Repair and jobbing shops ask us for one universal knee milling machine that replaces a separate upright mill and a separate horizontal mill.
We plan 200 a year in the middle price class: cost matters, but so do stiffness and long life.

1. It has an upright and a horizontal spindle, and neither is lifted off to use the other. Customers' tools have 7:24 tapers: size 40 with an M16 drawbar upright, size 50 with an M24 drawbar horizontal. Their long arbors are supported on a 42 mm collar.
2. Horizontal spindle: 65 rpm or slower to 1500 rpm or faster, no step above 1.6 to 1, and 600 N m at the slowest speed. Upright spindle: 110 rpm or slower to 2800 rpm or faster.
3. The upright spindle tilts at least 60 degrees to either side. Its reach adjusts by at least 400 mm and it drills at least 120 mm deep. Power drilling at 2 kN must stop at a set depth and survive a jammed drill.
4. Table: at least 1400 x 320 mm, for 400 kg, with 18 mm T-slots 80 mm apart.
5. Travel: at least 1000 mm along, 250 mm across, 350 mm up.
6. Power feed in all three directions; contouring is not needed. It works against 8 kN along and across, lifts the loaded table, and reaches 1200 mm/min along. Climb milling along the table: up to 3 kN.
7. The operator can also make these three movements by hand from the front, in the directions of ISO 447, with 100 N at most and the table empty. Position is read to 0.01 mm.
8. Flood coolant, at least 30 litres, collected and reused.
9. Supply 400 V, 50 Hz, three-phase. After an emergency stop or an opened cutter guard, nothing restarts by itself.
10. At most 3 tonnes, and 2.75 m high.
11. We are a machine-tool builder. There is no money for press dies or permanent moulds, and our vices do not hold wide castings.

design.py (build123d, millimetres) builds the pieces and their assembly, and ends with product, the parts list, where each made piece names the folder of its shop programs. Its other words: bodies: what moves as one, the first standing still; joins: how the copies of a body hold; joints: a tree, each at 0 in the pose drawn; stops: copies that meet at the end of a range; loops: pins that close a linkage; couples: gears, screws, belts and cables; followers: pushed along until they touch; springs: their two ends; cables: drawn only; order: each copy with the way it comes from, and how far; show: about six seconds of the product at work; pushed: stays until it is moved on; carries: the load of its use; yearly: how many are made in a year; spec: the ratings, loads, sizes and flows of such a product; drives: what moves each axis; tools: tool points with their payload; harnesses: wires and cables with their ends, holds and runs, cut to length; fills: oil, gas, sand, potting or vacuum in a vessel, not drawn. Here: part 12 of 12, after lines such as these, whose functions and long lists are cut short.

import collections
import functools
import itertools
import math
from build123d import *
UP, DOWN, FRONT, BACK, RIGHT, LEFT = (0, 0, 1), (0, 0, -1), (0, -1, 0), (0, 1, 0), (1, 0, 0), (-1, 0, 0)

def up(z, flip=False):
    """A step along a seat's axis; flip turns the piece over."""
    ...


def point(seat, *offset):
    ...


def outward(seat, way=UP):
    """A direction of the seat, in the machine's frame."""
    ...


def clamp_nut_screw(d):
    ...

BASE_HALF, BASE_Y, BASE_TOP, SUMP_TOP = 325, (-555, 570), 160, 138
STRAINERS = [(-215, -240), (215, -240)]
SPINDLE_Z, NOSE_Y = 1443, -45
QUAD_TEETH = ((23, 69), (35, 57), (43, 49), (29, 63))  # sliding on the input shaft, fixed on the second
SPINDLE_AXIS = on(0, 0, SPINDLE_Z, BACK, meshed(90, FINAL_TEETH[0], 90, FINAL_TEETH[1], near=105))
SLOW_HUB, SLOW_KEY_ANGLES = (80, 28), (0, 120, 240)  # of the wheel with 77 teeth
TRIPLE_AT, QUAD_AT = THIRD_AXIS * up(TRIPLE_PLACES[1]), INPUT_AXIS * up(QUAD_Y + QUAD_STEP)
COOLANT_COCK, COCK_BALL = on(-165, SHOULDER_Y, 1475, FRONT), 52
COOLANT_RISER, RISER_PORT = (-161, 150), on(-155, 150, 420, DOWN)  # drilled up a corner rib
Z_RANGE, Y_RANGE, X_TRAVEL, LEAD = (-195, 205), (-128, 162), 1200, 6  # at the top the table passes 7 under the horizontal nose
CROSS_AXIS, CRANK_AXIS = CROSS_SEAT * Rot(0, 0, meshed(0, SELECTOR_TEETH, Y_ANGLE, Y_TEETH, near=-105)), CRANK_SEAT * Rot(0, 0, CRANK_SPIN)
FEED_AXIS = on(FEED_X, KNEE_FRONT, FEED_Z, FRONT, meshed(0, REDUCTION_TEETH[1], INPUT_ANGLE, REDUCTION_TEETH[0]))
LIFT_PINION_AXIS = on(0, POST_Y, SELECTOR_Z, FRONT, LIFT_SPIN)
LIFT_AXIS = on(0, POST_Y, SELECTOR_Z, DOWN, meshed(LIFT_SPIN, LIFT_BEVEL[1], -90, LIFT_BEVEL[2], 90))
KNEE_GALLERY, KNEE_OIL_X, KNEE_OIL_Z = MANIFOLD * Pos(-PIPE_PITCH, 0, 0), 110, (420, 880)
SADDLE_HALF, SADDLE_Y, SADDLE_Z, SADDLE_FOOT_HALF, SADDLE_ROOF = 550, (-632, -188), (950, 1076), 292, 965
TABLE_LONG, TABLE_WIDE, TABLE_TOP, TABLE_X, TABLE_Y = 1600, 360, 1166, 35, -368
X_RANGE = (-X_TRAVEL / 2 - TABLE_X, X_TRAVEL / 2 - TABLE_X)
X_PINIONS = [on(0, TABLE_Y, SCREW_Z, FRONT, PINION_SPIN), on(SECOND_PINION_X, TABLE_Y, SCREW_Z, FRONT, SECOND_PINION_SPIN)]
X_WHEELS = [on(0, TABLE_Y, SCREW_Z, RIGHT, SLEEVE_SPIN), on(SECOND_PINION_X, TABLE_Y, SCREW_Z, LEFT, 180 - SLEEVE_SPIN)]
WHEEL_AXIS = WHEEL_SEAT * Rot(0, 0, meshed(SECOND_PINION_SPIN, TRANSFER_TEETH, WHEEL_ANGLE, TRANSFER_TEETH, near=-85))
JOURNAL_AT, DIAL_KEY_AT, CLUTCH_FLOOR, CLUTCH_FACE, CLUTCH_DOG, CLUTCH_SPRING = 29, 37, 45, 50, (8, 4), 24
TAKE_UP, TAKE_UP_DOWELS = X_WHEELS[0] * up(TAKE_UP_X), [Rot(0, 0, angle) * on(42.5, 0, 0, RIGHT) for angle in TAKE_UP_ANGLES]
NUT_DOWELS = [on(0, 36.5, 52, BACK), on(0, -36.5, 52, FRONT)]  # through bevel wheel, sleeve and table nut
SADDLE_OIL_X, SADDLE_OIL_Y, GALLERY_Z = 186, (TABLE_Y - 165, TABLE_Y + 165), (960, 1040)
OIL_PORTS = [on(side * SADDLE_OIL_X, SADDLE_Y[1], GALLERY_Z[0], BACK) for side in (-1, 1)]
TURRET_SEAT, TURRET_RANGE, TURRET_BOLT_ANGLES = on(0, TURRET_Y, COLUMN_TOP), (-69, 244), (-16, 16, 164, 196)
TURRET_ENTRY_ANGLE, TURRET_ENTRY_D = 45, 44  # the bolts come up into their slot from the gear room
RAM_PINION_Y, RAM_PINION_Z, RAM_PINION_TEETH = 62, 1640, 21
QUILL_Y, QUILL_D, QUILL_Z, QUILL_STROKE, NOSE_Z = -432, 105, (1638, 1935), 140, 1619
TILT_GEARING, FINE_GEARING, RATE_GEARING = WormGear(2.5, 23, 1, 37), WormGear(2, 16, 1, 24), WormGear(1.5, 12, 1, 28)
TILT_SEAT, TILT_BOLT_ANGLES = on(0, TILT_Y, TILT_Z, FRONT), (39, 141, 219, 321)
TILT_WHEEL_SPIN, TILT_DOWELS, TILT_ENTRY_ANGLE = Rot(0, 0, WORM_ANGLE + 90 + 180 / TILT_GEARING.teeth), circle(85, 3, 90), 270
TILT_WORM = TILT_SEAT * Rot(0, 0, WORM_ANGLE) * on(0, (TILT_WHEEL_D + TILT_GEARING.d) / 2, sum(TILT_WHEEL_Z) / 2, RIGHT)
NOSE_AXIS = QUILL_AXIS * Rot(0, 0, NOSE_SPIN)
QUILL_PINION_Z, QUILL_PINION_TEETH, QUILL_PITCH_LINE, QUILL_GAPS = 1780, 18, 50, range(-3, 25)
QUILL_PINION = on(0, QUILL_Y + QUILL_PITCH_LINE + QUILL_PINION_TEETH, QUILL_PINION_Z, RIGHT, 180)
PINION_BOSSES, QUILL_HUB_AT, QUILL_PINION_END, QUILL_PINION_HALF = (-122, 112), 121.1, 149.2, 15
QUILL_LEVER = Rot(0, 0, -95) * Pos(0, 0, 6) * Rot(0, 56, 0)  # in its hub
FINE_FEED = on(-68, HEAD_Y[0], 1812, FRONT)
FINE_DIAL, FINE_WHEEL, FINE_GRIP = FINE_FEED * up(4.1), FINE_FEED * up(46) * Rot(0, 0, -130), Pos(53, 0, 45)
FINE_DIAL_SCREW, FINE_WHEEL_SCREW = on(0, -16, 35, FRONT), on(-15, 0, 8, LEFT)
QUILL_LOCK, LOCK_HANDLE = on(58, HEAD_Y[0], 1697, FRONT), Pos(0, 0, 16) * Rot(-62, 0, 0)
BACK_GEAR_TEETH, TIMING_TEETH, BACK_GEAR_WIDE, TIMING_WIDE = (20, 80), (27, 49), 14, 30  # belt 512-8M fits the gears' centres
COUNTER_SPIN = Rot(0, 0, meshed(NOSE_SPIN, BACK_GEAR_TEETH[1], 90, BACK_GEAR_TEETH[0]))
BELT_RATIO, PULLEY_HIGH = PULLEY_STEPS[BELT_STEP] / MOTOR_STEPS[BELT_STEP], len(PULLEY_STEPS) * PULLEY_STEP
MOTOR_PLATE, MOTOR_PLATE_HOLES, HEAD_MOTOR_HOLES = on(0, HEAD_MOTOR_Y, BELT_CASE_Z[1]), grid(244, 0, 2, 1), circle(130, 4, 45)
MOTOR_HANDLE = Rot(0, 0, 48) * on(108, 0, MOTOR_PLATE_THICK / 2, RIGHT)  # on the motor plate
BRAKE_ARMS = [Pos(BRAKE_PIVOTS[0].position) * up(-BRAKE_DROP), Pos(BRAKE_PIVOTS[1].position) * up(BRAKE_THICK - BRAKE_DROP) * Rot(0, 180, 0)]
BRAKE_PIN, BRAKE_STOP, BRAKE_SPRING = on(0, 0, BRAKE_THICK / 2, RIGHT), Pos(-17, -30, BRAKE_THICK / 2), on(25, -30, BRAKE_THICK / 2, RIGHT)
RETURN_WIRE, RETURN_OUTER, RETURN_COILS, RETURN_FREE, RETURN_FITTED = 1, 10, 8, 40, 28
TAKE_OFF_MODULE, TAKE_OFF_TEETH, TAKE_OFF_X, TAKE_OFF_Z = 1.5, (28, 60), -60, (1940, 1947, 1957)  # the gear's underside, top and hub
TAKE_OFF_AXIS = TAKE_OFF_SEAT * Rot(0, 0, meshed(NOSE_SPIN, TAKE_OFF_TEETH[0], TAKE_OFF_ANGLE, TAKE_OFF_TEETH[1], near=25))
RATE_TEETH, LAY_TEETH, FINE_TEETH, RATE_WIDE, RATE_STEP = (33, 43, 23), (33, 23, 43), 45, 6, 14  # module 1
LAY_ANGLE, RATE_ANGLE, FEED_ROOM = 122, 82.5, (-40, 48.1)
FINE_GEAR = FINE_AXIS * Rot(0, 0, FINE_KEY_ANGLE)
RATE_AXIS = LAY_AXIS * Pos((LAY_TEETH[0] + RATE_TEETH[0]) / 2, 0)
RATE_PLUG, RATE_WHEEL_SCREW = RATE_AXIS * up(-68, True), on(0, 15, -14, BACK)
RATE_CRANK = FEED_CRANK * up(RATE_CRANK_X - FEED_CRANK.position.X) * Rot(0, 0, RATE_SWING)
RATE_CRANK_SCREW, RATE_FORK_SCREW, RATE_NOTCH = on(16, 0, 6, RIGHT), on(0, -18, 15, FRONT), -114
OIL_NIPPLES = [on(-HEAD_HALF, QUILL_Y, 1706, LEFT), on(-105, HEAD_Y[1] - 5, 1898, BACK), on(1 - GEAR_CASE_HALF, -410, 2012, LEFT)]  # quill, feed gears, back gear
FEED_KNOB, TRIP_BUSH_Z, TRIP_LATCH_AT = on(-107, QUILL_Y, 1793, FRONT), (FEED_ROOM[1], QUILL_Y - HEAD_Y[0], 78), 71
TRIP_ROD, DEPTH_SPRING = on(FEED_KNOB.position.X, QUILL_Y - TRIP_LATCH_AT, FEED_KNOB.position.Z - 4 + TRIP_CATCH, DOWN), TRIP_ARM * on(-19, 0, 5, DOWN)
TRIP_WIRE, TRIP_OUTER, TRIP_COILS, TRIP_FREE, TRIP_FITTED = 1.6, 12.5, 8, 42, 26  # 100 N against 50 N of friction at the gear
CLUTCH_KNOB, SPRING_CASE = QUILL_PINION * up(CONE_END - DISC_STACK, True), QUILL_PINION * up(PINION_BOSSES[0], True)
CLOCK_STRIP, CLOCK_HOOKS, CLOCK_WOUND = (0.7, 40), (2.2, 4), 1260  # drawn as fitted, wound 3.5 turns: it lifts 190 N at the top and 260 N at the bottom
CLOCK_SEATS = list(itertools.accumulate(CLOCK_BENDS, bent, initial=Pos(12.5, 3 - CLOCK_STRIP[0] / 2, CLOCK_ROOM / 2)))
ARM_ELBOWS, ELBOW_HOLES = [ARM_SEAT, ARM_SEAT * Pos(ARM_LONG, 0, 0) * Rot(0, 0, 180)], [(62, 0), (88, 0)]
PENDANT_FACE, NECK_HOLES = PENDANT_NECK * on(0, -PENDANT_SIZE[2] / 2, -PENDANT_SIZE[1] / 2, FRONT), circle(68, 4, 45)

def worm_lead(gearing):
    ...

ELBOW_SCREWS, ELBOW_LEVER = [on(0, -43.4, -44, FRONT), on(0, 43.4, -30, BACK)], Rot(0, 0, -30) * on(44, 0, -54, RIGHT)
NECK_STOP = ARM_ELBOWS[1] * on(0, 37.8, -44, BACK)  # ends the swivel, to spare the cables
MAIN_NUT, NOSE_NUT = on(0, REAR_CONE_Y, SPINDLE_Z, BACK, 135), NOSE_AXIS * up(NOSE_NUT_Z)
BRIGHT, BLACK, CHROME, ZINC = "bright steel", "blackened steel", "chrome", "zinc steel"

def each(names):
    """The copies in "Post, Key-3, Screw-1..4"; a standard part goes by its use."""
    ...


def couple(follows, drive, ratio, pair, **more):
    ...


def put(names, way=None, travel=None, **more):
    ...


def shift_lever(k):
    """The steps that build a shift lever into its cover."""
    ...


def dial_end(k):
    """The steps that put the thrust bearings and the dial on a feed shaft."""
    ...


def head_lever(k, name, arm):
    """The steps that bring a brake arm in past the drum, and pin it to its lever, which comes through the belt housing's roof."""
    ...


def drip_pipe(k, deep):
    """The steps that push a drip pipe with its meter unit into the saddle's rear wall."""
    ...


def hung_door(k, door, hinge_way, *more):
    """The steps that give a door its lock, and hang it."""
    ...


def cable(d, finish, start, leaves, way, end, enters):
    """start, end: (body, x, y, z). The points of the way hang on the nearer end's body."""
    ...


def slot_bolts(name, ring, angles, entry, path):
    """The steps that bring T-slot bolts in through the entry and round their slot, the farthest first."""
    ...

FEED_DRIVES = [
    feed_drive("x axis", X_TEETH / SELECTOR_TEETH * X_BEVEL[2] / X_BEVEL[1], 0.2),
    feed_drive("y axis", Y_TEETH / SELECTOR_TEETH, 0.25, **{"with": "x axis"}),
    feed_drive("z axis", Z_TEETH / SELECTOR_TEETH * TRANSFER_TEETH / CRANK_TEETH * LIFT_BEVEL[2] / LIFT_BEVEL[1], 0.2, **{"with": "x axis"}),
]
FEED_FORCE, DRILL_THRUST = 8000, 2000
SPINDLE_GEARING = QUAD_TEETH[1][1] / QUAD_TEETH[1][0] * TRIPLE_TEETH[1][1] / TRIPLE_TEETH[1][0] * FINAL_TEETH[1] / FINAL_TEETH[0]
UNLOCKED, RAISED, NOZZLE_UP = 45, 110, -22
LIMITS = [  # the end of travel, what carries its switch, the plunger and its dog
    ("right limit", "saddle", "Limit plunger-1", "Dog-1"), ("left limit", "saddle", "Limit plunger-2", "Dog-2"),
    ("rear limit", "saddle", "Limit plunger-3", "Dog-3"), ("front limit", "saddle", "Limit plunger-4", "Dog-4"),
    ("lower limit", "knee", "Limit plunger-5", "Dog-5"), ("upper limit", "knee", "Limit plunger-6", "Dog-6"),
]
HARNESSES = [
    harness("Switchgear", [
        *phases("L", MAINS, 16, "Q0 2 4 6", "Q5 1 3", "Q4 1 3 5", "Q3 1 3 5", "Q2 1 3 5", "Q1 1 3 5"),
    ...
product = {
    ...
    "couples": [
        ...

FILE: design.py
        couple("input shaft", "second shaft", -QUAD_TEETH[1][1] / QUAD_TEETH[1][0], "Quad gear 35, Second gear 57"),
        couple("main motor", "input shaft", 1, "Main motor shaft, Input shaft"),
        couple("ram pinion", "ram", -math.degrees(1 / RAM_PINION_TEETH), "Ram pinion, Ram rack"),
        couple("tilt worm", "tilt", -TILT_GEARING.teeth, "Tilt worm, Tilt wheel"),
        couple("quill pinion", "quill", -math.degrees(1 / QUILL_PINION_TEETH), "Quill pinion, Quill"),
        couple("drive hub", "quill spindle", 1, "Drive hub, Quill spindle"),
        couple("spindle pulley", "drive hub", 1, "Pulley hub, Drive hub"),
        couple("countershaft", "spindle pulley", TIMING_TEETH[0] / TIMING_TEETH[1], "Countershaft pulley, Hub pulley", belt="Back gear belt-1"),
        couple("head motor", "spindle pulley", BELT_RATIO, "Motor pulley, Spindle pulley", belt="V-belt-1"),
        couple("take off", "drive hub", -TAKE_OFF_TEETH[0] / TAKE_OFF_TEETH[1], "Take off gear, Drive hub"),
        couple("rate shaft", "take off", -RATE_GEARING.starts / RATE_GEARING.teeth, "Rate wheel, Take off worm"),
        couple("rate cluster", "rate fork", 1, "Rate cluster, Rate fork"),
        couple("lay cluster", "rate shaft", -RATE_TEETH[0] / LAY_TEETH[0], "Lay cluster, Rate cluster"),
        couple("fine feed wheel", "lay cluster", -LAY_TEETH[2] / FINE_TEETH, "Fine feed gear, Lay cluster"),
        couple("quill worm wheel", "fine feed wheel", -FINE_GEARING.starts / FINE_GEARING.teeth, "Quill worm wheel, Fine feed shaft"),
    ],
    "followers": [
        {"joint": "slide plate", "between": each("Slide plate, Nut bracket"), "pushed": True},
        {"joint": "triple detent", "between": each("Detent ball-1, Fork rod"), "toward": 1},
        {"joint": "quad detent", "between": each("Detent ball-2, Fork rod"), "toward": 1},
        {"joint": "feed detent", "between": each("Detent ball-3, Feed rod"), "toward": 1},
        {"joint": "oil pump", "between": each("Oil pump plunger, Pump eccentric"), "toward": 1},
        {"joint": "rate detent", "between": each("Detent ball-4, Rate rod"), "toward": 1},
        {"joint": "range detent", "between": each("Detent ball-5, Range shaft"), "toward": 1},
        {"joint": "crank switch", "between": each("Crank switch plunger, Knee crank"), "toward": 1},
        {"joint": "guard switch", "between": each("Guard switch plunger, Guard post"), "toward": -1},
        {"joint": "door switch", "between": each("Guard switch plunger-2, Cabinet door"), "toward": 1},
        {"joint": "clutch cone", "between": each("Clutch discs, Star knob"), "pushed": True},
        *[{"joint": name, "between": each(f"{plunger}, {dog}"), "toward": 1} for name, _, plunger, dog in LIMITS],
    ],
    "springs": [
        *[{"copy": f"Clutch spring-{k}", "from": [shaft, point(axis, 0, 0, CLUTCH_FLOOR)], "to": [wheel, point(axis, 0, 0, CLUTCH_FLOOR + CLUTCH_SPRING)]}
          for k, shaft, wheel, axis in ((1, "cross screw", "cross handwheel", CROSS_AXIS), (2, "handwheel shaft", "table handwheel", WHEEL_AXIS))],
        *[{"copy": f"Return spring-{k}", "from": [lever, point(arm * BRAKE_SPRING)], "to": ["head", point(arm * BRAKE_SPRING, 0, 0, RETURN_FITTED)]}
          for k, lever, arm in zip((1, 2), ("brake lever", "spindle lock lever"), BRAKE_ARMS)],
        {"copy": "Clock spring-1", "from": ["clutch cone", point(SPRING_CASE * CLOCK_SEATS[0], -CLOCK_HOOKS[0], 0, 0)], "to": ["head", point(SPRING_CASE * CLOCK_SEATS[-1], CLOCK_HOOKS[1], 0, 0)]},
        {"copy": "Trip spring-1", "from": ["head", point(FEED_KNOB, 0, 0, FEED_ROOM[1])], "to": ["feed knob", point(FEED_KNOB, 0, 0, FEED_ROOM[1] - TRIP_FITTED)]},
        {"copy": "Return spring-3", "from": ["depth rod", point(DEPTH_SPRING)], "to": ["head", point(DEPTH_SPRING, 0, 0, RETURN_FITTED)]},
    ],
    "drives": [
        *FEED_DRIVES,
        {"joint": "main spindle", "by": each("Main motor, Main motor shaft"), "rated": round(26.5 * 0.94 * SPINDLE_GEARING), "peak": round(58 * 0.94 * SPINDLE_GEARING), "speed": round(6 * 1440 / SPINDLE_GEARING)},
        {"joint": "quill spindle", "by": each("Head motor, Head motor shaft"), "rated": round(24 * BELT_RATIO), "peak": round(52 * BELT_RATIO), "speed": round(6 * 1420 / BELT_RATIO)},
    ],
    "tools": [{"on": "Table-1", "at": [TABLE_X, TABLE_Y, TABLE_TOP], "payload_kg": 400}],
    "carries": [{"on": ["Table-1"], "newtons": 4000}],
    "fills": [{"in": "Column-1", "of": "mineral oil", "litres": 8}, {"in": "Knee-1", "of": "mineral oil", "litres": 1.7}, {"in": "Base-1", "of": "water", "litres": 40}],
    "harnesses": HARNESSES,
    "cables": [
        cable(24, ZINC, ("table", 849, -166, 1098), (-0.9, 0, -0.4), [(745, -180, 960), (795, -225, 660), (850, -330, 400), (800, -300, 190), (640, -150, 260), (455, -215, 335), (275, -215, 275)],
              ("frame", *STRAINERS[1], BASE_TOP), DOWN),
    ],
    "order": [
        # Base and column
        put("Base"),
        put("Levelling screw-1..4", UP, 195),
        put("Levelling nut-1..4", UP, 40),
        put("Sight glass-1", RIGHT, 25),
        put("Drain plug-1", RIGHT, 25),
        put("Strainer-1..2", UP, 5),
        put("Coolant pump", UP, 140),
        put("Pump screw-1..4", UP, 26),
        put("Hose end-1", RIGHT, 20),
        put("Column", UP, 200),
        put("Column dowel-1..2", UP, 60),
        put("Hose end-2", path=[(0, 0, -20), (40, 120, 0), (-120, 0, 0)]),
        put("Sight glass-3, Drain plug-3, Breather plug-2", LEFT, 25),
        put("Column screw-1..6", UP, 75),
        *slot_bolts("Turret bolt", TURRET_SEAT, TURRET_BOLT_ANGLES, TURRET_ENTRY_ANGLE, [(0, 0, -200), (0, -80, 0), (150, 0, 0)]),
        {"group": "chip tray", "steps": [put("Tray front"), put("Right tray side", RIGHT, 350), put("Left tray side", LEFT, 350)]},
        put("@chip tray", path=[(0, 0, 40), (0, -200, 0)]),
        put("Tray screw-1..4", UP, 25),
        put("Post", UP, 30),
        put("Post screw-1..4", UP, 45),
        put("Lift nut", UP, 85),
        put("Lift nut screw-1..3", UP, 35),
        # Horizontal spindle and gearbox
        put("Gallery plug-1", BACK, 20),
        put("Gallery plug-2..5", UP, 50),
        put("Bull gear", path=[(0, 200, 0), (0, 0, -80), (340, 0, 0)]),
        put("Gearbox oil pipe", path=[(0, 0, -10), (15, 60, 0), (0, 0, -60), (400, 0, 0)]),
        put("Oil pump, Oil pump plunger", path=[(0, 0, -7), (40, 0, 0), (0, 0, 27), (300, 0, 0)]),
        put("Oil pump screw-1..2", RIGHT, 300),
        put("Pipe clamp", RIGHT, 380),
        put("Pipe clamp screw", RIGHT, 380),
        {"group": "main spindle", "steps": [
            put("Main spindle"),
            put("Front cap", BACK, 620),
            put("Front spindle seal", BACK, 600),
            put("Front spindle bearing outer, Front spindle bearing inner", BACK, 600),
            put("Bull gear key", outward(SPINDLE_AXIS, RIGHT), 15),
            put("Main drive key-1..2", FRONT, 30),
            put("Main drive key screw-1..2", FRONT, 45),
        ]},
        put("@main spindle", FRONT, 640),
        put("Front cap screw-1..6", FRONT, 45),
        put("Rear spindle bearing outer, Rear spindle bearing inner", BACK, 70),
        {"group": "main spindle nut", "steps": [put("Main spindle nut"), put("Lock nut screw-4", UP, 15)]},
        put("@main spindle nut", BACK, 45),
        {"group": "rear cap", "steps": [put("Rear cap"), put("Rear seal-1", FRONT, 12)]},
        put("@rear cap", BACK, 20),
        put("Rear cap screw-1..4", BACK, 20),
        put("Main drawbar", BACK, 555),
        put("Second gear 63", path=[(0, -10, 0), (320, 0, 0)]),
        put("Second gear 49", RIGHT, 320),
        put("Second gear 57", RIGHT, 320),
        put("Second gear 69", RIGHT, 320),
        put("Second gear 67", RIGHT, 320),
        put("Second gear 41", RIGHT, 320),
        put("Second shaft", FRONT, 560),
        put("Final pinion", path=[(0, 50, 0), (300, 0, 0)]),
        {"group": "triple cluster", "steps": [
            put("Triple hub"),
            put("Gear key-1", UP, 10),
            put("Triple gear 53", FRONT, 80),
            *[put(f"Gear key-{k}", outward(TRIPLE_AT * Rot(0, 0, angle), RIGHT), 10) for k, angle in enumerate(SLOW_KEY_ANGLES, 11)],
            put("Triple gear 77", FRONT, 35),
        ]},
        put("@triple cluster", path=[(0, 0, 8), (320, 0, 0)]),
        put("Third shaft", FRONT, 560),
        {"group": "quad cluster", "steps": [
            put("Quad hub"),
            put("Gear key-2", UP, 10),
            put("Quad gear 35", BACK, 93),
            put("Gear key-3", UP, 10),
            put("Quad gear 43", BACK, 49),
            put("Gear key-4", UP, 10),
            put("Quad gear 29", BACK, 27),
        ]},
        put("@quad cluster", path=[(0, 0, -8), (300, 0, 0)]),
        put("Pump eccentric", RIGHT, 260),
        {"group": "input shaft", "steps": [put("Input shaft"), put("Input rear bearing outer, Input rear bearing inner", FRONT, 440), put("Circlip-5", FRONT, 420)]},
        put("@input shaft", BACK, 480),
        put("Eccentric screw", path=[(0, 0, 15), (260, 0, 0)]),
        put("Input front bearing outer, Input front bearing inner", FRONT, 140),
        put("Gearbox bearing outer-1..2, Gearbox bearing inner-1..2", FRONT, 140),
        put("Gearbox bearing outer-3..4, Gearbox bearing inner-3..4", BACK, 60),
        put("Column front plug-1..3", FRONT, 120),
        put("Bearing cap-1..2", BACK, 40),
        put("Bearing cap screw-1..8", BACK, 30),
        {"group": "motor ring", "steps": [put("Motor ring"), put("Rear seal-2", BACK, 45), put("Motor O-ring", FRONT, 25)]},
        put("@motor ring", BACK, 40),
        put("Main motor stud-1..4", BACK, 65),
        put("Main motor, Main motor shaft", BACK, 80),
        put("Main motor nut-1, Main motor nut-4", path=[(0, 18, 0), (-100, 0, 0)]),
        put("Main motor nut-2..3", path=[(0, 18, 0), (100, 0, 0)]),
        {"group": "speed panel", "steps": [
            put("Speed panel"),
            put("Speed plate", RIGHT, 20),
            put("Speed plate screw-1..4", RIGHT, 15),
            *shift_lever(1),
            *shift_lever(2),
            put("Speed fork-1..2", LEFT, 60),
            put("Fork rod", BACK, 315),
            put("Ball plunger-1, Detent ball-1", LEFT, 20),
            put("Ball plunger-2, Detent ball-2", LEFT, 20),
        ]},
        put("Panel gasket", RIGHT, 10),
        put("@speed panel", RIGHT, 230),
        put("Speed panel screw-1..8", RIGHT, 35),

        # Knee
        {"group": "knee", "steps": [
            put("Knee"),
            put("Knee seal-1..2", FRONT, 170),
            put("Feed bearing outer-1, Feed bearing inner-1", FRONT, 180),
            put("Drain plug-2", path=[(0, 0, -15), (0, -80, 0)]),
            put("Web bush-1..2", path=[(0, 220, 0), (0, 0, -340)]),
            put("Lift bush", UP, 240),
            put("Lift pinion", path=[(0, 60, 0), (0, 0, 190)]),
            put("Lift pinion key", outward(LIFT_PINION_AXIS, RIGHT), 10),
            put("Transfer gear-1", path=[(0, -40, 0), (0, 0, 190)]),
            put("Lift wheel", path=[(0, 158, 0), (0, 0, -300)]),
            {"group": "lift screw", "steps": [
                put("Lift screw"),
                put("Lift thrust bearing outer, Lift thrust bearing inner", UP, 90),
                put("Gear key-5", outward(LIFT_AXIS, RIGHT), 10),
            ]},
            put("@lift screw", DOWN, 320),
            put("Lift wheel nut", UP, 180),
            put("Lift oil pipe", path=[(68, 0, 0), (0, -125, 0), (0, 0, 200)]),
            put("Oil way plug-4", LEFT, 20),
            put("Reduction gear", path=[(0, -30, 0), (0, 0, 220)]),
            {"group": "feed fork", "steps": [put("Feed fork"), put("Selector pinion", LEFT, 60), put("Oil pinion", BACK, 20), put("End washer-5", BACK, 5), put("End screw-5", BACK, 30)]},
            put("@feed fork", path=[(-57, 0, 0), (0, 0, 240)]),
            put("Feed rod", FRONT, 180),
            put("Feed rod pin", RIGHT, 90),
            put("Ball plunger-3, Detent ball-3", path=[(0, 0, 14), (90, 0, 0)]),
            put("Crank gear", path=[(0, -40, 0), (0, 0, -360)]),
            put("Knee feed gear", path=[(0, -5, 0), (45, 0, 0), (0, 0, 200)]),
            {"group": "crank shaft", "steps": [
                put("Crank shaft"),
                put("Gear key-6..7", outward(CRANK_AXIS, RIGHT), 10),
            ]},
            put("@crank shaft", FRONT, 380),
            put("Selector shaft", FRONT, 190),
            put("Feed bearing outer-2, Feed bearing inner-2", FRONT, 30),
            {"group": "feed pinion", "steps": [
                put("Feed pinion"),
                put("Feed bearing outer-3, Feed bearing inner-3", BACK, 70),
            ]},
            put("@feed pinion", path=[(0, 90, 0), (0, 0, -330)]),
            put("Feed circlip", path=[(0, 70, 0), (0, 0, -330)]),
            put("Feed bearing outer-4, Feed bearing inner-4", path=[(0, 70, 0), (0, 0, -330)]),
            put("Feed pulley key", outward(FEED_AXIS, RIGHT), 10),
            {"group": "slip hub", "steps": [put("Slip hub"), put("Feed pulley", BACK, 45), put("Slip hub nut", BACK, 30)]},
            put("@slip hub", path=[(0, 50, 0), (0, 0, -330)]),
            put("End washer-4", path=[(0, 5, 0), (0, 0, -330)]),
            put("End screw-4", path=[(0, 25, 0), (0, 0, -330)]),
            {"group": "nut bracket", "steps": [
                put("Nut bracket"),
                put("Cross nut", BACK, 70),
                put("Cross nut screw-1..6", BACK, 25),
                put("Idler gear", UP, 70),
                put("Idler pin", FRONT, 45),
                put("Sliding gear", FRONT, 115),
                put("Sliding gear collar", BACK, 15),
            ]},
            put("@nut bracket", UP, 150),
            put("Cross feed gear", path=[(-50, 0, 10), (0, 0, 160)]),
            {"group": "cross screw", "steps": [
                put("Cross screw"),
                put("Gear key-8", outward(CROSS_AXIS, RIGHT), 10),
            ]},
            put("@cross screw", BACK, 920),
            put("Table feed gear", UP, 120),
            put("Table shaft", FRONT, 740),
            put("Feed bearing outer-5, Feed bearing inner-5", BACK, 90),
            put("Feed bearing outer-6, Feed bearing inner-6", FRONT, 30),
            put("Feed circlip-2", BACK, 40),
            put("Knee large plug", FRONT, 10),
            put("Knee small plug-1..2", FRONT, 10),
            put("Selector cap", FRONT, 15),
            put("Selector cap screw-1..3", FRONT, 20),
            put("Feed servo, Feed servo shaft", FRONT, 230),
            put("Servo bar-1..2", path=[(0, 40, 0), (0, 0, -170)]),
            put("Servo screw-1..4", FRONT, 180),
            put("Servo pulley", path=[(0, 40, 0), (0, 0, -130)]),
            put("Feed belt", in_place="wound"),
            put("Gear lid", UP, 20),
            put("Gear lid screw-1..4", UP, 20),
            put("Slide plate", UP, 60),
            {"group": "feed lever", "steps": [
                put("Feed lever cover"),
                *shift_lever(3),
            ]},
            put("Cover gasket-1", RIGHT, 10),
            put("Cover gasket-2", LEFT, 10),
            put("@feed lever", RIGHT, 70),
            put("Oil filler cover", LEFT, 15),
            put("Gear cover screw-1..4", RIGHT, 25),
            put("Gear cover screw-5..8", LEFT, 25),
            put("Breather plug-1", LEFT, 30),
            put("Sight glass-2", FRONT, 25),
            put("Knee side cover", RIGHT, 5),
            put("Knee cover screw-5..10", RIGHT, 20),
            *dial_end(1),
            put("Crank switch bracket", FRONT, 60),
            put("Crank bracket screw-1..2", FRONT, 20),
            put("Crank switch, Crank switch plunger", FRONT, 45),
            put("Crank switch screw-1..2", FRONT, 50),
        ]},
        put("@knee", path=[(0, 0, 320), (0, -300, 0)]),
        put("Knee keep plate-1", RIGHT, 100),
        put("Knee keep plate-2", LEFT, 100),
        put("Keep plate screw-1..5", path=[(0, 48, 0), (60, 0, 0)]),
        put("Keep plate screw-6..10", path=[(0, 48, 0), (-60, 0, 0)]),
        {"group": "knee gib", "steps": [
            put("Knee gib"),
            put("Gib screw-1", RIGHT, 20),
        ]},
        put("@knee gib", UP, 570),
        put("Gib lock screw-1", DOWN, 60),
        put("Knee stop screw", FRONT, 35),
        put("Lock pin-1", LEFT, 60),
        put("Lock lever-1", LEFT, 30),
        # Saddle
        put("Saddle", UP, 130),
        put("Oil way plug-1..2, Oil way plug-5..6", BACK, 20),
        put("Oil way plug-3", LEFT, 20),
        put("Oil way plug-7", RIGHT, 20),
        put("Nut bracket dowel-1..2", UP, 130),
        put("Nut bracket screw-1..4", UP, 140),
        put("Saddle keep plate-1", RIGHT, 60),
        put("Saddle keep plate-2", LEFT, 60),
        put("Keep plate screw-11..18", DOWN, 50),
        {"group": "saddle gib", "steps": [
            put("Saddle gib"),
            put("Gib screw-2", RIGHT, 20),
        ]},
        put("@saddle gib", FRONT, 450),
        put("Gib lock screw-2", BACK, 60),
        *dial_end(2),
        put("Clutch spring-1", FRONT, 85),
        put("Handwheel-1", FRONT, 80),
        put("End washer-1", FRONT, 5),
        put("End screw-1", FRONT, 30),
        put("Grip-1", FRONT, 20),
        put("Knee crank", FRONT, 50),
        put("Grip-2", FRONT, 20),
        put("Lock pin-2", RIGHT, 70),
        put("Lock lever-2", RIGHT, 30),
        put("Way wiper-1..2", UP, 70),
        put("Wiper strip-1..2", UP, 70),
        put("Wiper screw-1..6", FRONT, 25),
        put("Wiper screw-7..12", BACK, 25),
        put("Oil elbow", BACK, 15),
        put("Cross stop", FRONT, 20),
        put("Cross stop screw-1..2", FRONT, 35),
        put("Cross stop pin", LEFT, 40),
        put("Nut sleeve bearing outer-1, Nut sleeve bearing inner-1", path=[(-20, 0, 0), (0, 0, 100)]),
        put("Nut sleeve bearing outer-2, Nut sleeve bearing inner-2", path=[(20, 0, 0), (0, 0, 100)]),
        put("Pinion bush-1..2", path=[(0, 70, 0), (0, 0, 80)]),
        put("Saddle plug", FRONT, 15),
        put("Handwheel shaft", FRONT, 220),
        put("Handwheel gear key", outward(WHEEL_AXIS, RIGHT), 10),
        put("Transfer gear-2", path=[(0, 30, 0), (0, 0, 110)]),
        {"group": "power pinion", "steps": [
            put("Table pinion-1"),
            put("Table pinion key-1", outward(X_PINIONS[0], RIGHT), 10),
            put("Transfer gear-3", FRONT, 100),
        ]},
        put("@power pinion", path=[(0, 70, 0), (0, 0, 100)]),
        {"group": "hand pinion", "steps": [
            put("Table pinion-2"),
            put("Table pinion key-2", outward(X_PINIONS[1], RIGHT), 10),
            put("Transfer gear-4", FRONT, 100),
        ]},
        put("@hand pinion", path=[(0, 70, 0), (0, 0, 100)]),
        put("Table bevel wheel-1..2", path=[(0, 30, 0), (0, 0, 110)]),
        put("Thrust yoke", UP, 110),
        *drip_pipe(2, 59),
        put("Yoke bearing", path=[(-20, 0, 0), (0, 0, 110)]),
        put("Thrust collar", UP, 110),
        {"group": "nut sleeve", "steps": [
            put("Nut sleeve"),
            put("Table nut", LEFT, 65),
            put("Take up nut", RIGHT, 150),
        ]},
        put("@nut sleeve", path=[(-400, 0, 0), (0, 0, 90)]),
        put("Bevel wheel set screw-1..2", outward(X_WHEELS[0], RIGHT), 30),
        put("Sleeve nut-1", path=[(-14, 0, 0), (0, 0, 100)]),
        put("Sleeve nut-2", path=[(14, 0, 0), (0, 0, 100)]),
        put("Lock nut screw-1..2", UP, 30),
        *[put(f"Table nut dowel-{k}", path=[outward(X_WHEELS[0] * seat, (0, 0, 26)), (0, 0, 80)]) for k, seat in enumerate(NUT_DOWELS, 1)],
        *[put(f"Collar dowel-{k}", path=[outward(TAKE_UP * seat, (0, 0, 38)), (0, 0, 100)]) for k, seat in enumerate(TAKE_UP_DOWELS, 1)],
        *drip_pipe(1, 59),
        *drip_pipe(3, 17),
        *dial_end(3),
        put("Clutch spring-2", FRONT, 85),
        put("Handwheel-2", FRONT, 80),
        put("End washer-2", FRONT, 5),
        put("End screw-2", FRONT, 30),
        put("Grip-3", FRONT, 20),
        put("Table stop pin-1..2", UP, 130),
        put("Saddle cover", FRONT, 10),
        put("Saddle cover screw-1..2", FRONT, 20),
        {"group": "backlash knob", "steps": [
            put("Backlash shaft"),
            put("O-ring-4", FRONT, 45),
            put("Backlash knob", FRONT, 35),
            put("Knob screw", DOWN, 20),
            put("Knob sector", UP, 40),
        ]},
        put("@backlash knob", FRONT, 320),
        put("Sector screw-1..2", FRONT, 20),
        # Table
        put("Table screw", RIGHT, 1600),
        put("Table", RIGHT, 1350),
        {"group": "table gib", "steps": [
            put("Table gib"),
            put("Gib screw-3", FRONT, 20),
        ]},
        put("@table gib", LEFT, 1110),
        put("Gib lock screw-3", RIGHT, 60),
        put("Table lock pin-1..2", FRONT, 130),
        put("Lock lever-3..4", FRONT, 30),
        put("Slot nut-1", path=[(-200, 0, 0)]),
        put("Slot nut-2", path=[(200, 0, 0)]),
        put("Dog-1..2", FRONT, 20),
        put("Dog screw-1..2", FRONT, 30),
        {"group": "right trough", "steps": [put("Right trough"), put("O-ring-5..9", LEFT, 10), put("O-ring-10..11", DOWN, 10)]},
        put("@right trough", RIGHT, 40),
        {"group": "left trough", "steps": [put("Left trough"), put("O-ring-12..16", RIGHT, 10), put("O-ring-17..18", DOWN, 10)]},
        put("@left trough", LEFT, 40),
        put("Trough screw-1..3", RIGHT, 50),
        put("Trough screw-4..6", LEFT, 50),
        put("Screw bracket-1", RIGHT, 280),
        put("Screw bracket-2", LEFT, 280),
        put("Screw bracket screw-1..4", UP, 100),
        put("Table screw nut-1", RIGHT, 35),
        put("Table screw nut-2", LEFT, 35),
        put("Drain elbow", BACK, 20),
        # Limit switches, scales and oiler
        put("Limit switch, Limit plunger-1..2", UP, 50),
        put("Limit switch screw-1..2", UP, 55),
        put("Switch hood", UP, 55),
        put("Switch hood screw-1..2", UP, 20),
        {"group": "cross switch", "steps": [
            put("Switch plate"),
            put("Limit switch-2, Limit plunger-3..4", RIGHT, 50),
            put("Limit switch screw-3..4", RIGHT, 55),
        ]},
        put("@cross switch", LEFT, 60),
        put("Switch plate screw-1..2", LEFT, 25),
        put("Knee limit switch, Limit plunger-5..6", LEFT, 50),
        put("Limit switch screw-5..6", LEFT, 55),
        {"group": "oiler", "steps": [
            put("Oiler"),
            put("Outer oil pipe-1", UP, 20),
            put("Middle oil pipe", UP, 20),
            put("Outer oil pipe-2", UP, 20),
            put("Oil manifold", UP, 15),
        ]},
        put("@oiler", LEFT, 120),
        put("Oiler screw-1..2", LEFT, 25),
        put("Manifold screw-1..2", LEFT, 35),
        {"group": "dog shelf", "steps": [
            put("Dog shelf"),
            put("Dog-3..4", UP, 20),
            put("Dog screw-3..4", UP, 30),
        ]},
        put("@dog shelf", LEFT, 150),
        put("Dog shelf screw-1..2", LEFT, 25),
        {"group": "dog rail", "steps": [
            put("Dog rail"),
            put("Dog-5..6", FRONT, 20),
            put("Dog screw-5..6", FRONT, 30),
        ]},
        put("@dog rail", LEFT, 120),
        put("Dog rail screw-1..2", FRONT, 30),
        put("Table scale", BACK, 25),
        put("Reading head-1", BACK, 25),
        put("Table scale cover", BACK, 25),
        put("Scale screw-1..2", BACK, 40),
        put("Reader arm-1", BACK, 30),
        put("Reader arm screw-1..2", path=[(0, 45, 0), (0, 0, 160)]),
        put("Reader screw-1..2", BACK, 20),
        put("Cross scale", RIGHT, 25),
        put("Reading head-2", RIGHT, 25),
        put("Cross scale cover", RIGHT, 25),
        put("Scale screw-3..4", RIGHT, 40),
        put("Reader hanger", RIGHT, 80),
        put("Reader arm screw-3..4", RIGHT, 25),
        put("Cross reader screw-1..2", RIGHT, 20),
        put("Knee scale", RIGHT, 25),
        put("Reading head-3", RIGHT, 25),
        put("Knee scale cover", RIGHT, 25),
        put("Scale screw-5..6", RIGHT, 40),
        put("Reader arm-2", RIGHT, 20),
        put("Reader arm screw-5..6", RIGHT, 25),
        put("Reader screw-3..4", RIGHT, 20),
        # Turret and ram
        put("Turret", UP, 70),
        put("Turret washer-1..4", UP, 25),
        put("Turret nut-1..4", UP, 25),
        put("Oil nipple-5..6", FRONT, 10),
        put("Ram pinion", UP, 70),
        {"group": "ram", "steps": [
            put("Ram"),
            put("Ram rack", DOWN, 25),
            put("Rack screw-1..3", DOWN, 30),
        ]},
        put("@ram", FRONT, 830, aside={"Ram pinion-1": [0, 0, -4.6]}),
        {"group": "ram pinion shaft", "steps": [
            put("Ram pinion shaft"),
            put("Ram pinion key", UP, 10),
        ]},
        put("@ram pinion shaft", RIGHT, 210),
        put("Ram gib", BACK, 580),
        put("Ram lock lever-1..2", RIGHT, 45),
        put("Ram stop screw", LEFT, 55),
        {"group": "arbor support", "steps": [
            put("Arbor support"),
            put("Arbor bush", BACK, 95),
            put("Oil nipple-4", UP, 15),
        ]},
        put("@arbor support", BACK, 110),
        put("Support bolt", RIGHT, 95),
        {"group": "head adaptor", "steps": [
            put("Head adaptor"),
            put("Tilt dowel-1..3", FRONT, 20),
            put("Tilt wheel", FRONT, 70),
            *slot_bolts("Head bolt", TILT_SEAT, TILT_BOLT_ANGLES, TILT_ENTRY_ANGLE, [(0, 270, 0)]),
        ]},
        put("@head adaptor", FRONT, 45),
        put("Adaptor screw-1..4", FRONT, 70),
        # Vertical head
        {"group": "head", "steps": [
            put("Quill housing"),
            put("Fine feed gear", LEFT, 80),
            put("Lay cluster", path=[(-3, 0, 5), (-55, 0, 0)]),
            put("Lay pin", FRONT, 125),
            put("Rate wheel", LEFT, 65),
            put("Rate cluster", path=[(0.4, 0, 3), (-65, 0, 0)]),
            put("Rate shaft", BACK, 130),
            put("Rate wheel screw", outward(RATE_AXIS * RATE_WHEEL_SCREW), 35),
            put("Drain plug-4", BACK, 25),
            put("Take off bush-1", UP, 20),
            {"group": "take off", "steps": [
                put("Take off worm"),
                put("Take off key", outward(TAKE_OFF_AXIS, RIGHT), 10),
                put("Take off gear", UP, 30),
            ]},
            put("@take off", UP, 75, lead=worm_lead(RATE_GEARING), at=point(TAKE_OFF_AXIS)),
            {"group": "gear housing", "steps": [
                put("Gear housing"),
                {"group": "countershaft", "steps": [
                    put("Countershaft"),
                    put("Countershaft bearing outer-1, Countershaft bearing inner-1", DOWN, 15),
                ]},
                put("@countershaft", UP, 60),
                put("Take off bush-2", DOWN, 25),
                put("Rate fork", DOWN, 60),
                put("Rate rod", BACK, 220),
                put("Rate fork screw", DOWN, 40),
                {"group": "rate crank", "steps": [put("Rate crank"), put("Shift pin-4", LEFT, 15)]},
                put("@rate crank", UP, 50),
                put("Feed crank shaft", RIGHT, 145),
                put("Rate crank screw", outward(RATE_CRANK * RATE_CRANK_SCREW), 30),
                put("Feed crank", RIGHT, 25),
                put("Feed crank screw", FRONT, 12),
                put("Feed crank handle", RIGHT, 15),
                put("Ball plunger-4, Detent ball-4", LEFT, 20),
                {"group": "range sleeve", "steps": [
                    put("Range sleeve"),
                    put("Hub bearing outer-1, Hub bearing inner-1", DOWN, 20),
                    put("Hub bearing outer-2, Hub bearing inner-2", UP, 20),
                    put("Drive hub", UP, 80),
                    put("Circlip-1", DOWN, 30),
                ]},
                put("@range sleeve", UP, 130),
                put("Range shaft", RIGHT, 120),
                put("Range flange", RIGHT, 40),
                put("Range flange screw-1..3", RIGHT, 20),
                put("Range knob", RIGHT, 35),
                put("Range knob screw", DOWN, 15),
                put("Ball plunger-5, Detent ball-5", DOWN, 30),
            ]},
            put("Head dowel-1..2", UP, 15),
            put("@gear housing", UP, 100),
            put("Gear housing screw-1, Gear housing screw-3", path=[(0, 0, -32), (-80, 0, 0)]),
            put("Gear housing screw-2, Gear housing screw-4", path=[(0, 0, -32), (80, 0, 0)]),
            put("Head dowel-3..6", UP, 15),
            put("Back gear cover", UP, 80),
            put("Back gear cover screw-1..4", UP, 30),
            put("Countershaft bearing outer-2, Countershaft bearing inner-2", UP, 55),
            put("Countershaft key-1", outward(COUNTER_SPIN, RIGHT), 10),
            put("Countershaft key-2", outward(COUNTER_SPIN, LEFT), 10),
            put("Countershaft pulley", UP, 45),
            {"group": "belt housing", "steps": [
                put("Belt housing"),
                put("Brake stop-1..2", UP, 30),
                put("Hub pulley", UP, 145),
                put("Spindle pulley", path=[(0, 150, 0), (250, 0, 0)]),
                {"group": "pulley hub", "steps": [put("Pulley hub"), put("Gear key-9..10", outward(NOSE_AXIS, RIGHT), 10)]},
                put("@pulley hub", DOWN, 175),
                put("Circlip-3", UP, 80),
                {"group": "bearing sleeve", "steps": [
                    put("Bearing sleeve"),
                    put("Hub bearing outer-4, Hub bearing inner-4", DOWN, 20),
                    put("Hub bearing outer-3, Hub bearing inner-3", UP, 20),
                ]},
                put("@bearing sleeve", UP, 80),
                put("Circlip-2", UP, 10),
                put("Top cap", UP, 20),
                put("Top cap screw-1..3", UP, 25),
            ]},
            put("@belt housing", UP, 170),  # with both endless belts hung round its pulleys from below
            put("Back gear belt", in_place="wound"),
            put("Belt housing screw-1..4", UP, 180),
            *head_lever(1, "Brake lever", "Brake shoe"),
            *head_lever(2, "Spindle lock lever", "Lock pawl"),
            {"group": "head motor", "steps": [
                put("Motor plate"),
                put("Head motor, Head motor shaft", UP, 140),
                put("Head motor screw-1..4", DOWN, 30),
                put("Motor pulley", DOWN, 85),
                put("Motor handle", outward(MOTOR_PLATE * MOTOR_HANDLE), 20),
            ]},
            put("@head motor", UP, 140),
            put("Motor plate bolt", UP, 40),
            put("Motor lock lever", UP, 35),
            put("V-belt", in_place="wound"),
            put("Louvre cover-1", RIGHT, 10),
            put("Louvre cover-2", LEFT, 10),
            put("Louvre cover screw-1..2", RIGHT, 20),
            put("Louvre cover screw-3..4", LEFT, 20),
            put("Chart plate", FRONT, 10),
            put("Chart screw-1..4", FRONT, 15),
            {"group": "quill", "steps": [
                put("Quill spindle"),
                put("Quill drive key-1..2", DOWN, 20),
                put("Quill drive key screw-1..2", DOWN, 25),
                put("Nose ring", UP, 560),
                put("Nose bearing outer-1, Nose bearing inner-1", UP, 540),
                put("Nose bearing outer-2, Nose bearing inner-2", UP, 540),
                put("Nose bearing nut", UP, 500),
                put("Lock nut screw-3", outward(NOSE_NUT * clamp_nut_screw(50)), 15),
                put("Quill", UP, 560),
                put("Quill top bearing outer, Quill top bearing inner", UP, 300),
                put("Circlip-4", UP, 280),
            ]},
            put("@quill", DOWN, 550),
            put("Quill drawbar", UP, 540),
            put("Quill stop", FRONT, 55),
            put("Quill stop screw", FRONT, 70),
            put("Depth nut", FRONT, 40),
            put("Return spring-3", path=[(0, 0, 25), (0, -50, 0)]),
            put("Trip arm", path=[(0, 0, 8), (0, -70, 0)]),
            put("Depth rod", DOWN, 240),
            put("Depth nut screw, Trip arm screw-1, Depth lug screw", FRONT, 20),
            put("Quill pinion", RIGHT, 300),
            put("Quill pinion bush", RIGHT, 145),
            put("Pinion bush screw-1..3", RIGHT, 20),
            put("Quill hub key", FRONT, 10),
            put("Quill hub", RIGHT, 35),
            put("End washer-3", RIGHT, 5),
            put("End screw-3", RIGHT, 30),
            put("Quill lever", outward(QUILL_PINION * up(QUILL_HUB_AT) * QUILL_LEVER), 25),
            put("Quill worm wheel", LEFT, 145),
            put("Cone key", path=[(0, -4, 0), (-125, 0, 0)]),
            put("Clutch cone", LEFT, 125),
            {"group": "clock spring", "steps": [put("Spring case"), put("Clock spring", RIGHT, 45)]},
            put("@clock spring", LEFT, 85),
            put("Spring case screw-1..2", LEFT, 60),
            put("Clutch discs", LEFT, 30),
            put("Star knob", LEFT, 25),
            {"group": "fine feed shaft", "steps": [put("Fine feed shaft"), put("Fine gear key", outward(FINE_GEAR, RIGHT), 10)]},
            put("@fine feed shaft", FRONT, 155, lead=worm_lead(FINE_GEARING), at=point(FINE_FEED)),
            put("Worm bush-2", FRONT, 95),
            put("Trip bush", FRONT, 35),
            {"group": "trip fork", "steps": [put("Trip fork"), put("Trip spring", FRONT, 30)]},
            put("@trip fork", LEFT, 50),
            put("Feed knob", FRONT, 80),
            put("Trip fork screw", LEFT, 30),
            put("Trip rod", DOWN, 140),
            put("Trip arm screw-2", LEFT, 20),
            put("Feed case cover", LEFT, 10),
            put("Feed cover screw-1..5", LEFT, 20),
            *[put(f"Oil nipple-{k}", outward(seat), 10) for k, seat in enumerate(OIL_NIPPLES, 1)],
        ]},
        put("@head", FRONT, 230),
        put("Head nut-1..4", FRONT, 40),
        put("Tilt worm", outward(TILT_WORM), 130, lead=worm_lead(TILT_GEARING), at=point(TILT_WORM)),
        put("Worm bush", outward(TILT_WORM), 80),
        put("Fine feed dial", FRONT, 90),
        put("Fine dial screw", DOWN, 15),
        put("Fine feed wheel", FRONT, 50),
        put("Fine wheel screw", outward(FINE_WHEEL * FINE_WHEEL_SCREW), 15),
        put("Fine feed washer", FRONT, 5),
        put("Fine feed screw", FRONT, 25),
        put("Small grip", FRONT, 20),
        put("Quill lock sleeve", FRONT, 65),
        put("Quill lock screw", FRONT, 110),
        put("Quill lock handle", outward(QUILL_LOCK * LOCK_HANDLE), 15),
        put("Indicator rod", DOWN, 110),
        put("Indicator screw", RIGHT, 20),
        {"group": "guard", "steps": [
            put("Guard post"),
            put("Guard shield", RIGHT, 30),
            put("Guard screw-1..3", RIGHT, 20),
        ]},
        put("@guard", DOWN, 50),
        put("Guard nut", UP, 15),
        put("Guard switch, Guard switch plunger", BACK, 30),
        # Pendant and lamp
        put("Arm bracket", LEFT, 30),
        put("Arm bracket screw-1..4", LEFT, 50),
        put("Post bush", UP, 110),
        put("Arm post", UP, 80),
        put("Lamp base", UP, 150),
        put("Lamp screw", LEFT, 15),
        put("Lamp arm, Lamp head", UP, 28),
        {"group": "pendant arm", "steps": [
            put("Arm tube"),
            put("Arm elbow-1", outward(ARM_ELBOWS[0], LEFT), 70),
            put("Arm elbow-2", outward(ARM_ELBOWS[1], LEFT), 70),
            put("Elbow screw-1..4", DOWN, 20),
        ]},
        put("@pendant arm", UP, 60),
        *[put(f"Swivel {part}-{k}", outward(ARM_ELBOWS[0] * seat), 15) for k, seat in enumerate(ELBOW_SCREWS, 1) for part in ("washer", "screw")],
        {"group": "pendant", "steps": [
            put("Pendant box"),
            put("Pendant neck", UP, 20),
            put("Neck stop", outward(NECK_STOP), 15),
            put("Neck screw-1..4", DOWN, 25),
            put("Pendant handle", DOWN, 20),
            put("Handle screw-1..2", path=[(0, 0, 20), outward(PENDANT_FACE, (0, 0, -120))]),
            put("Readout", outward(PENDANT_FACE), 55),
            put("Pendant screw-1..4", outward(PENDANT_FACE), 15),
            put("Button plate", outward(PENDANT_FACE), 5),
            put("Pendant screw-5..8", outward(PENDANT_FACE), 15),
            put("Power lamp-1", outward(PENDANT_FACE), 60),
            put("Start button-1", outward(PENDANT_FACE), 55),
            put("Selector switch-1..5", outward(PENDANT_FACE), 75),
            put("Feed potentiometer", outward(PENDANT_FACE), 75),
            put("Emergency stop", outward(PENDANT_FACE), 80),
            put("Panel nut-1..9", outward(PENDANT_FACE, DOWN), 130),
            put("Tie mount-15", outward(PENDANT_FACE, DOWN), 90),
        ]},
        put("@pendant", DOWN, 60),
        *[put(f"Swivel {part}-{k}", outward(ARM_ELBOWS[1] * seat), 15) for k, seat in enumerate(ELBOW_SCREWS, 3) for part in ("washer", "screw")],
        *[put(f"Swivel lever-{k}", outward(seat * ELBOW_LEVER), 12) for k, seat in enumerate(ARM_ELBOWS, 1)],
        # Cabinet, doors and fittings
        put("Coolant cock, Nozzle hose", FRONT, 15),
        put("Conduit elbow", FRONT, 15),
        {"group": "right door frame", "steps": [put("Door frame-1"), put("Door angle-1", RIGHT, 50)]},
        {"group": "left door frame", "steps": [put("Door frame-2"), put("Door angle-2", LEFT, 50)]},
        put("@right door frame", RIGHT, 40),
        put("@left door frame", LEFT, 40),
        put("Door frame screw-1..4", RIGHT, 50),
        put("Door frame screw-5..8", LEFT, 50),
        {"group": "cabinet", "steps": [
            put("Cabinet"),
            put("Plate boss-1..4", BACK, 240),
            put("Door angle-3..4", BACK, 70),
            put("Plate boss-5", BACK, 110),
        ]},
        put("@cabinet", BACK, 30),
        put("Cabinet screw-1..4", BACK, 240),
        put("Entry bush", BACK, 240),
        {"group": "switchgear", "steps": [
            put("Mounting plate"),
            put("Switchgear rail-1..2", BACK, 10),
            put("Relay rail", BACK, 10),
            put("Terminal rail", BACK, 10),
            put("Plate screw-1..8", BACK, 15),
            put("Rail end clamp-1", LEFT, 340),
            put("Motor breaker-1", LEFT, 330),
            put("Servo breaker", LEFT, 280),
            put("Motor breaker-2", LEFT, 230),
            put("Motor breaker-3", LEFT, 190),
            put("Control breaker", LEFT, 140),
            put("Rail end clamp-2", LEFT, 100),
            put("Rail end clamp-3", LEFT, 330),
            put("Contactor-1", LEFT, 320),
            put("Contactor-2", LEFT, 280),
            put("Contactor-3", LEFT, 230),
            put("Contactor-4", LEFT, 190),
            put("Pump contactor", LEFT, 140),
            put("Contactor-5", LEFT, 100),
            put("Rail end clamp-4", LEFT, 50),
            put("Rail end clamp-5", LEFT, 130),
            put("Relay-1", LEFT, 130),
            put("Relay-2", LEFT, 100),
            put("Relay-3", LEFT, 70),
            put("Rail end clamp-6", LEFT, 40),
            put("Rail end clamp-7", LEFT, 470),
            *[put(f"{name}-{k}", LEFT, 500 - 30 * k) for k in range(1, 6) for name in ("Earth terminal", "Terminal block")],
            *[put(f"Terminal block-{k}", LEFT, 464 - 24 * k) for k in range(6, 16)],
            put("Earth terminal-6", LEFT, 80),
            put("Earth terminal-7", LEFT, 70),
            put("Rail end clamp-8", LEFT, 60),
            put("Long duct-1..4", BACK, 50),
            put("Short duct", BACK, 50),
            put("Link duct", BACK, 50),
            put("Transformer", BACK, 110),
            put("Power supply", BACK, 35),
            put("Servo drive", BACK, 205),
            put("Earth bar", BACK, 20),
            put("Plate screw-9..30", BACK, 60),
        ]},
        put("@switchgear", path=[(0, 5, 0), (13, 0, -28), (0, 240, 0)]),
        put("Mounting plate screw-1..4", BACK, 220),
        put("Cabinet fan", RIGHT, 50),
        put("Cabinet vent", LEFT, 25),
        put("Isolator block", BACK, 150),
        put("Isolator", LEFT, 90),
        put("Power lamp-2", RIGHT, 60),
        put("Start button-2", RIGHT, 55),
        put("Panel nut-10..11", path=[(-48, 0, 0), (0, 160, 0)]),
        put("Guard switch-2, Guard switch plunger-2", path=[(0, -35, 0), (-60, 0, 0), (0, 120, 0)]),
        # Entries and holds of the wiring
        put("Conduit gland-1..3, Cable gland-3", UP, 35),
        put("Gland nut-1..3, Gland nut M20-1", path=[(0, 0, -12), (0, 160, 0)]),
        put("Cable gland-1, Small conduit elbow-1", DOWN, 15),
        put("Gland nut M20-2..3", path=[(0, 0, 12), (0, 200, 0)]),
        put("Grommet-1..2, Cable gland-4, Pipe clamp-4..6", LEFT, 15),
        put("Cable gland-2, Small conduit elbow-2, Cable clip-2..3", RIGHT, 15),
        put("Cable clip-1, Cable clip-4", UP, 15),
        put("Pipe clamp-2..3", BACK, 15),
        put("Clip screw-1, Clip screw-4", UP, 20),
        put("Clip screw-2..3", RIGHT, 20),
        put("Clip screw-5..6", BACK, 20),
        put("Clip screw-7..9", LEFT, 20),
        put("Junction box", LEFT, 60),
        put("Tie mount-16", FRONT, 10),
        put("Tie mount-17", RIGHT, 10),
        put("Tie mount-1..2, Tie mount-7..8", path=[(-8, 0, 0), (0, 120, 0)]),
        put("Tie mount-3..6, Tie mount-9..12", path=[(8, 0, 0), (0, 200, 0)]),
        put("Tie mount-13..14", path=[(0, 0, 8), (0, 120, 0)]),
        # Lids and doors, after the wiring
        put("Earth washer-1", path=[(-20, 0, 0), (0, 120, 0)]),
        put("Earth screw-1", path=[(-20, 0, 0), (0, 120, 0)]),
        put("Long duct lid-1..4, Short duct lid, Link duct lid", BACK, 10),
        put("Junction box lid", LEFT, 10),
        put("Junction box screw-1..4", LEFT, 70),
        put("Servo cover", FRONT, 5),
        put("Knee cover screw-1..4", FRONT, 20),
        put("Pendant back", outward(PENDANT_FACE, DOWN), 25),
        put("Pendant screw-9..10", outward(PENDANT_FACE, RIGHT), 15),
        put("Pendant screw-11..12", outward(PENDANT_FACE, LEFT), 15),
        *hung_door(1, "Column door-1", BACK),
        *hung_door(2, "Column door-2", BACK),
        *hung_door(3, "Cabinet door", RIGHT, put("Plate boss-6", FRONT, 25), put("Door seal", FRONT, 10), put("Earth washer-2", FRONT, 25), put("Earth screw-2", FRONT, 25)),
    ],
    "show": [
        {"move": {lock: UNLOCKED for lock in ("knee lock", "saddle lock", "left table lock", "right table lock", "quill lock")} | {"nozzle": NOZZLE_UP}, "seconds": 0.4},
        {"move": {"z axis": 200, "y axis": -64, "x axis": -350}, "seconds": 1.5},
        {"move": {"quill": -65, "quill spindle": 720, "main spindle": 180}, "seconds": 0.8, "steady": True},
        {"move": {"x axis": 350, "quill spindle": 2520, "main spindle": 630}, "seconds": 2, "steady": True},
        {"move": {"quill": 0, "z axis": 0, "y axis": 0, "x axis": 0, "quill spindle": 2880, "main spindle": 720}, "seconds": 1.5},
    ],
    "spec": {
        "size": [2460, 2000, 2465],
        "grams": 2500000,
        "flows": [
            {"of": "water", "bar": 0.4, "in": point(RISER_PORT, 0, 0, 35), "out": point(COOLANT_COCK, 0, 0, -20), "bore": 6},
            {"of": "oil", "bar": 3, "in": point(KNEE_GALLERY, 0, 0, -5), "out": [KNEE_OIL_X, -5, KNEE_GALLERY.position.Z], "bore": 2},
            {"of": "oil", "bar": 3, "in": point(OIL_PORTS[0], 0, 0, -20), "out": [SADDLE_OIL_X, SADDLE_OIL_Y[0], SADDLE_Z[1] - 5], "bore": 2},
        ],
        "work": [
            {"drive": drive["joint"], "by": "motor", "out": drive["joint"], "travel": high - low, "newtons": FEED_FORCE, "rated": drive["rated"]}
            for drive, (low, high) in zip(FEED_DRIVES, (X_RANGE, Y_RANGE, Z_RANGE))
        ],
        "loads": [
            {"on": "Table-1", "newtons": FEED_FORCE, "way": list(LEFT), "at": [TABLE_X, TABLE_Y, TABLE_TOP]},
            {"on": "Main spindle-1", "newtons": FEED_FORCE, "way": list(RIGHT), "at": [0, NOSE_Y, SPINDLE_Z]},
            {"on": "Quill spindle-1", "newtons": DRILL_THRUST, "way": list(UP), "at": [0, QUILL_Y, NOSE_Z]},
            {"joint": "main spindle", "newton_metres": 600},
        ],
        "volts": 400,
        "watts": 9500,
        "mates": [["Table-1", "T-slot 18"], ["Quill spindle-1", "SK40 spindle"], ["Main spindle-1", "SK50 spindle"]],
    },
}
